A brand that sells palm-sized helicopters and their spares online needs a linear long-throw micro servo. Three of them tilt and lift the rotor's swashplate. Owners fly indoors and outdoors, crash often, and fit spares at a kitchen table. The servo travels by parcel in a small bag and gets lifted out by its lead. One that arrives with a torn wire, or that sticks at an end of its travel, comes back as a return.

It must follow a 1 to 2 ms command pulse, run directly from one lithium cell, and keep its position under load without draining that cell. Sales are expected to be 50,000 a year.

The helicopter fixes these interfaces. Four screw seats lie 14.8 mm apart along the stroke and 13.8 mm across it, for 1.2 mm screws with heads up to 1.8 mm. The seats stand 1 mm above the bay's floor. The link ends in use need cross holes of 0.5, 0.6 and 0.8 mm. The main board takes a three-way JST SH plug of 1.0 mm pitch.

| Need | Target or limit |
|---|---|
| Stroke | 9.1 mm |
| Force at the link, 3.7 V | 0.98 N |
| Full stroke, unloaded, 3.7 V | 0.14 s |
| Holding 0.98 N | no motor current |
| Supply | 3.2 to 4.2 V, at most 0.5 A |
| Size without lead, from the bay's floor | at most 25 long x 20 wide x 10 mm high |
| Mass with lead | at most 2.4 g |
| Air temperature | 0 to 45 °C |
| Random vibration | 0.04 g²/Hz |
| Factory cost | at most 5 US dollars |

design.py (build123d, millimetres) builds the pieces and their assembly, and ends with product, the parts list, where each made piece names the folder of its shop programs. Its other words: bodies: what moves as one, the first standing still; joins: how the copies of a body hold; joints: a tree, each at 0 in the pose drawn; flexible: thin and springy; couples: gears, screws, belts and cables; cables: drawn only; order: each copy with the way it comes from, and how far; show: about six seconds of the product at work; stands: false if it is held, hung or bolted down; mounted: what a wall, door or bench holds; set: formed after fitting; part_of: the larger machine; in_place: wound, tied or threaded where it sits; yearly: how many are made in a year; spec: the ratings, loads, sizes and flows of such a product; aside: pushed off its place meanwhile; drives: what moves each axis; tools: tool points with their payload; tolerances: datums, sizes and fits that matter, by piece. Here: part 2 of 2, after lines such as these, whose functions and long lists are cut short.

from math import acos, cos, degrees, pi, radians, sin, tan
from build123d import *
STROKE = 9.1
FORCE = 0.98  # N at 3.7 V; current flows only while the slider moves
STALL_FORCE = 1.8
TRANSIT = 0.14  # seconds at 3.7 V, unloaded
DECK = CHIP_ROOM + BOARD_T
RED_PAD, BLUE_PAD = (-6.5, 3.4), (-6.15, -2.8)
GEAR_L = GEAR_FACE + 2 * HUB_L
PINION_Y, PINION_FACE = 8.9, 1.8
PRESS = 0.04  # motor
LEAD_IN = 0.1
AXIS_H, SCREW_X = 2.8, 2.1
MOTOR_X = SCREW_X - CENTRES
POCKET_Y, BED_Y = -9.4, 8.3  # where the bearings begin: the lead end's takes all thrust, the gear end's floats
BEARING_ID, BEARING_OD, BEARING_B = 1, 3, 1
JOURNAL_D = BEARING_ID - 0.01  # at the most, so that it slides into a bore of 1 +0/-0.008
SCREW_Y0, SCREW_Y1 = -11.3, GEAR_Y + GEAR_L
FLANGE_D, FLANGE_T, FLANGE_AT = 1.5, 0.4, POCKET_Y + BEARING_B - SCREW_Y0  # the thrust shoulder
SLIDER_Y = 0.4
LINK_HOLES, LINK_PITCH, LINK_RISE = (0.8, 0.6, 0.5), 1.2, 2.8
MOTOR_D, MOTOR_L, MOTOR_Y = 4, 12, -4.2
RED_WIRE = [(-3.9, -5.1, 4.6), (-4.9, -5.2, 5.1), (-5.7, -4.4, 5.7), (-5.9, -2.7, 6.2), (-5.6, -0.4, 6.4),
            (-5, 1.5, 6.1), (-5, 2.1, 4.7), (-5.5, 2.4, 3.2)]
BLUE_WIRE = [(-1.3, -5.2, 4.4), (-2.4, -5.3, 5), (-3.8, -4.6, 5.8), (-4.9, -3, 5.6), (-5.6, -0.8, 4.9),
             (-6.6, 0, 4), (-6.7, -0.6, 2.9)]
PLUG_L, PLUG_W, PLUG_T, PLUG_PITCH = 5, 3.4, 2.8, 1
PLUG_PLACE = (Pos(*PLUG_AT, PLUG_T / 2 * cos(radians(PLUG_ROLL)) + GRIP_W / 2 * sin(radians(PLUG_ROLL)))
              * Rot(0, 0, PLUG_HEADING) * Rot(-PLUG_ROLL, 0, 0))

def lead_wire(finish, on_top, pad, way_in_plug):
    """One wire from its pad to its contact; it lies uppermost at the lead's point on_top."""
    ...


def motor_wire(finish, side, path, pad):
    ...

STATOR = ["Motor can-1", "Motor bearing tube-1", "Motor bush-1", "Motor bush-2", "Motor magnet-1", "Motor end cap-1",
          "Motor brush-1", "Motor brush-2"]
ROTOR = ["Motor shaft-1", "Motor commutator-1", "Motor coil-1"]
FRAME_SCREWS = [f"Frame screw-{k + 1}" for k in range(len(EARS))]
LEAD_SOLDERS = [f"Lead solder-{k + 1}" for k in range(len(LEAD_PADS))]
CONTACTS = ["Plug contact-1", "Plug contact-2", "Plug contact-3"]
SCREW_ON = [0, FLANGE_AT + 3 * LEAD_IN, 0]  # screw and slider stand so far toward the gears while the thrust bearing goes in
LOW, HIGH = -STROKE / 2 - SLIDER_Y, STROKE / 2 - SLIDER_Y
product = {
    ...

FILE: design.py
    "drives": [{"joint": "stroke", "by": ["Motor can-1", "Motor coil-1"], "rated": FORCE, "peak": STALL_FORCE,
                "speed": round(STROKE / TRANSIT), "brake": False}],
    "tools": [{"on": "Slider-1", "at": [SCREW_X, SLIDER_Y, DECK + AXIS_H + LINK_RISE], "payload_kg": 0.1}],
    # One rail, 3.2 to 4.2 V from the helicopter's cell, 0.42 A at most, stalled: plug (1 A), red and black lead wires, pads J1.
    # Moving against the rated force it takes about 0.14 A, 0.2 W in the coil; holding, none.
    # Command: a pulse of 1 to 2 ms on the grey wire, through R1 to the controller U1.
    # Motor: bridge Q1 to Q4 (0.59 A lasting), pads M1, red and blue motor wires.
    # Position: carbon strip across the rail, wiper, silver strip, filter R2 and C4, converter input of U1.
    # R7 pulls the input below the stroke's band if the wiper lifts, and R5 and R6 short the motor while U1 is in reset.
    # There is no brake and no stop button: the thread locks itself. U1's program, which is not part of this design,
    # keeps the stroke's ends as set at the final test, and stops the motor when the pulses stop, the wiper lifts or it stalls.
    "cables": [
        lead_wire("#a9abae plastic", 0, -1, 1),
        lead_wire("#ff4a26 plastic", 2, 0, 0),
        lead_wire("#222222 plastic", 1, 1, -1),
        motor_wire("#b8232f plastic", -1, RED_WIRE, RED_PAD),
        motor_wire("#2a5a9a plastic", 1, BLUE_WIRE, BLUE_PAD),
    ],
    "order": [
        {"put": ["Board-1"]},
        {"group": "slider", "steps": [
            {"put": ["Wiper-1"]},
            {"put": ["Slider-1"], "from": [0, 0, 1], "travel": 3},  # the wiper is pushed against the ledge, and the stud is staked
        ]},
        {"group": "motor", "steps": [
            {"put": [*STATOR, *ROTOR]},
            {"put": ["Pinion-1"], "from": [0, 1, 0], "travel": 4},
        ]},
        {"group": "mechanism", "steps": [
            {"put": ["Frame-1"]},
            {"put": ["@slider"], "from": [0, 0, -1], "travel": 9},
            # The slider rests against the lead-end wall; a collet on the journal winds the screw through it, gear seat first
            {"put": ["Lead screw-1"], "from": [0, -1, 0], "travel": 22},
            {"put": ["Bearing outer ring-1", "Bearing inner ring-1"], "from": [0, 0, 1], "travel": 5,
             "aside": {name: SCREW_ON for name in ("Lead screw-1", "Slider-1", "Wiper-1")}},
            {"put": ["Collar-1"], "from": [0, -1, 0], "travel": 3},  # 5 mN m, with the screw's other end in a collet
            {"put": ["Bearing outer ring-2", "Bearing inner ring-2"], "from": [0, 1, 0], "travel": 4},
            {"put": ["Bearing glue-1"], "in_place": "poured"},  # the ring is held down in its bed until this has set
            {"put": ["@motor"], "from": [0, -1, 0], "travel": 22},
            {"put": ["Motor glue-1"], "in_place": "poured"},
            # The gear is turned into mesh with the free rotor on the seat's plain end, then pressed, with an anvil on the screw's tip
            {"put": ["Gear-1"], "from": [0, 1, 0], "travel": 3},
            {"put": ["Collar glue-1"], "in_place": "poured"},
        ]},
        {"put": ["@mechanism"], "from": [0, 0, 1], "travel": 6},
        {"put": FRAME_SCREWS, "from": [0, 0, -1], "travel": 4},
        {"put": ["Plug housing-1"], "from": [0, 0, 1], "travel": 5},  # the lead comes crimped, plugged and twisted
        *[{"put": [name], "from": list(-Plane(PLUG_PLACE).x_dir), "travel": PLUG_L} for name in CONTACTS],
        {"put": ["Pad solder-1", "Pad solder-2", *LEAD_SOLDERS], "from": [0, 0, 1], "travel": 8},  # melted on with the iron
        {"put": ["Strain relief-1"], "in_place": "poured"},
        {"put": ["Label-1"], "from": [0, 0, 1], "travel": 5},  # comes flat and is folded round the lead
    ],
    "show": [
        {"move": {"stroke": HIGH}, "seconds": 1.2},
        {"move": {"stroke": LOW}, "seconds": 2},
        {"move": {"stroke": HIGH}, "seconds": 2},
        {"move": {"stroke": 0}, "seconds": 1},
    ],
    "stands": False,
    "mounted": ["Board-1"],
    "part_of": "nano helicopter",
    "tolerances": {
        "Pinion": {"features": [{"at": [0, 0, PINION_FACE / 2], "size": [-0.03, 0.03]}]},
        "Gear": {"features": [{"at": [0, 0, GEAR_L / 2], "size": [-0.03, 0.03]}]},
        # The gears' centres: the bearing's bed is placed from the motor's, and both are cut in one piece of the mould's steel.
        # Its 0.045, the play of shafts and bed (0.045, outward only) and 0.015 of run-out on each wheel add up to the 0.12 that the mesh bears.
        "Frame": {"datums": [[MOTOR_X, 2, 0], [MOTOR_X, 2, AXIS_H - (MOTOR_D - PRESS) / 2]],
                  "features": [{"at": [SCREW_X, BED_Y + 3 * LEAD_IN, AXIS_H], "d": BEARING_OD, "size": [-0.05, 0.02], "position": 0.09},
                               {"at": [MOTOR_X, 2, AXIS_H - (MOTOR_D - PRESS) / 2], "size": [-0.035, 0.035]}]},
        "Lead screw": {"features": [{"at": [JOURNAL_D / 2, 0, z], "size": [-0.008, 0]}
                                    for z in (FLANGE_AT - BEARING_B / 3, BED_Y + BEARING_B / 2 - SCREW_Y0)]},
    },
    "spec": {"size": [None, None, 8.2], "grams": 2.1, "volts": 3.7, "watts": 1.3, "g2_per_hz": 0.04, "celsius": [0, 45],
             "loads": [{"on": "Slider-1", "newtons": FORCE, "way": [0, 1, 0], "at": [SCREW_X, SLIDER_Y, DECK + AXIS_H + LINK_RISE]}]},
}
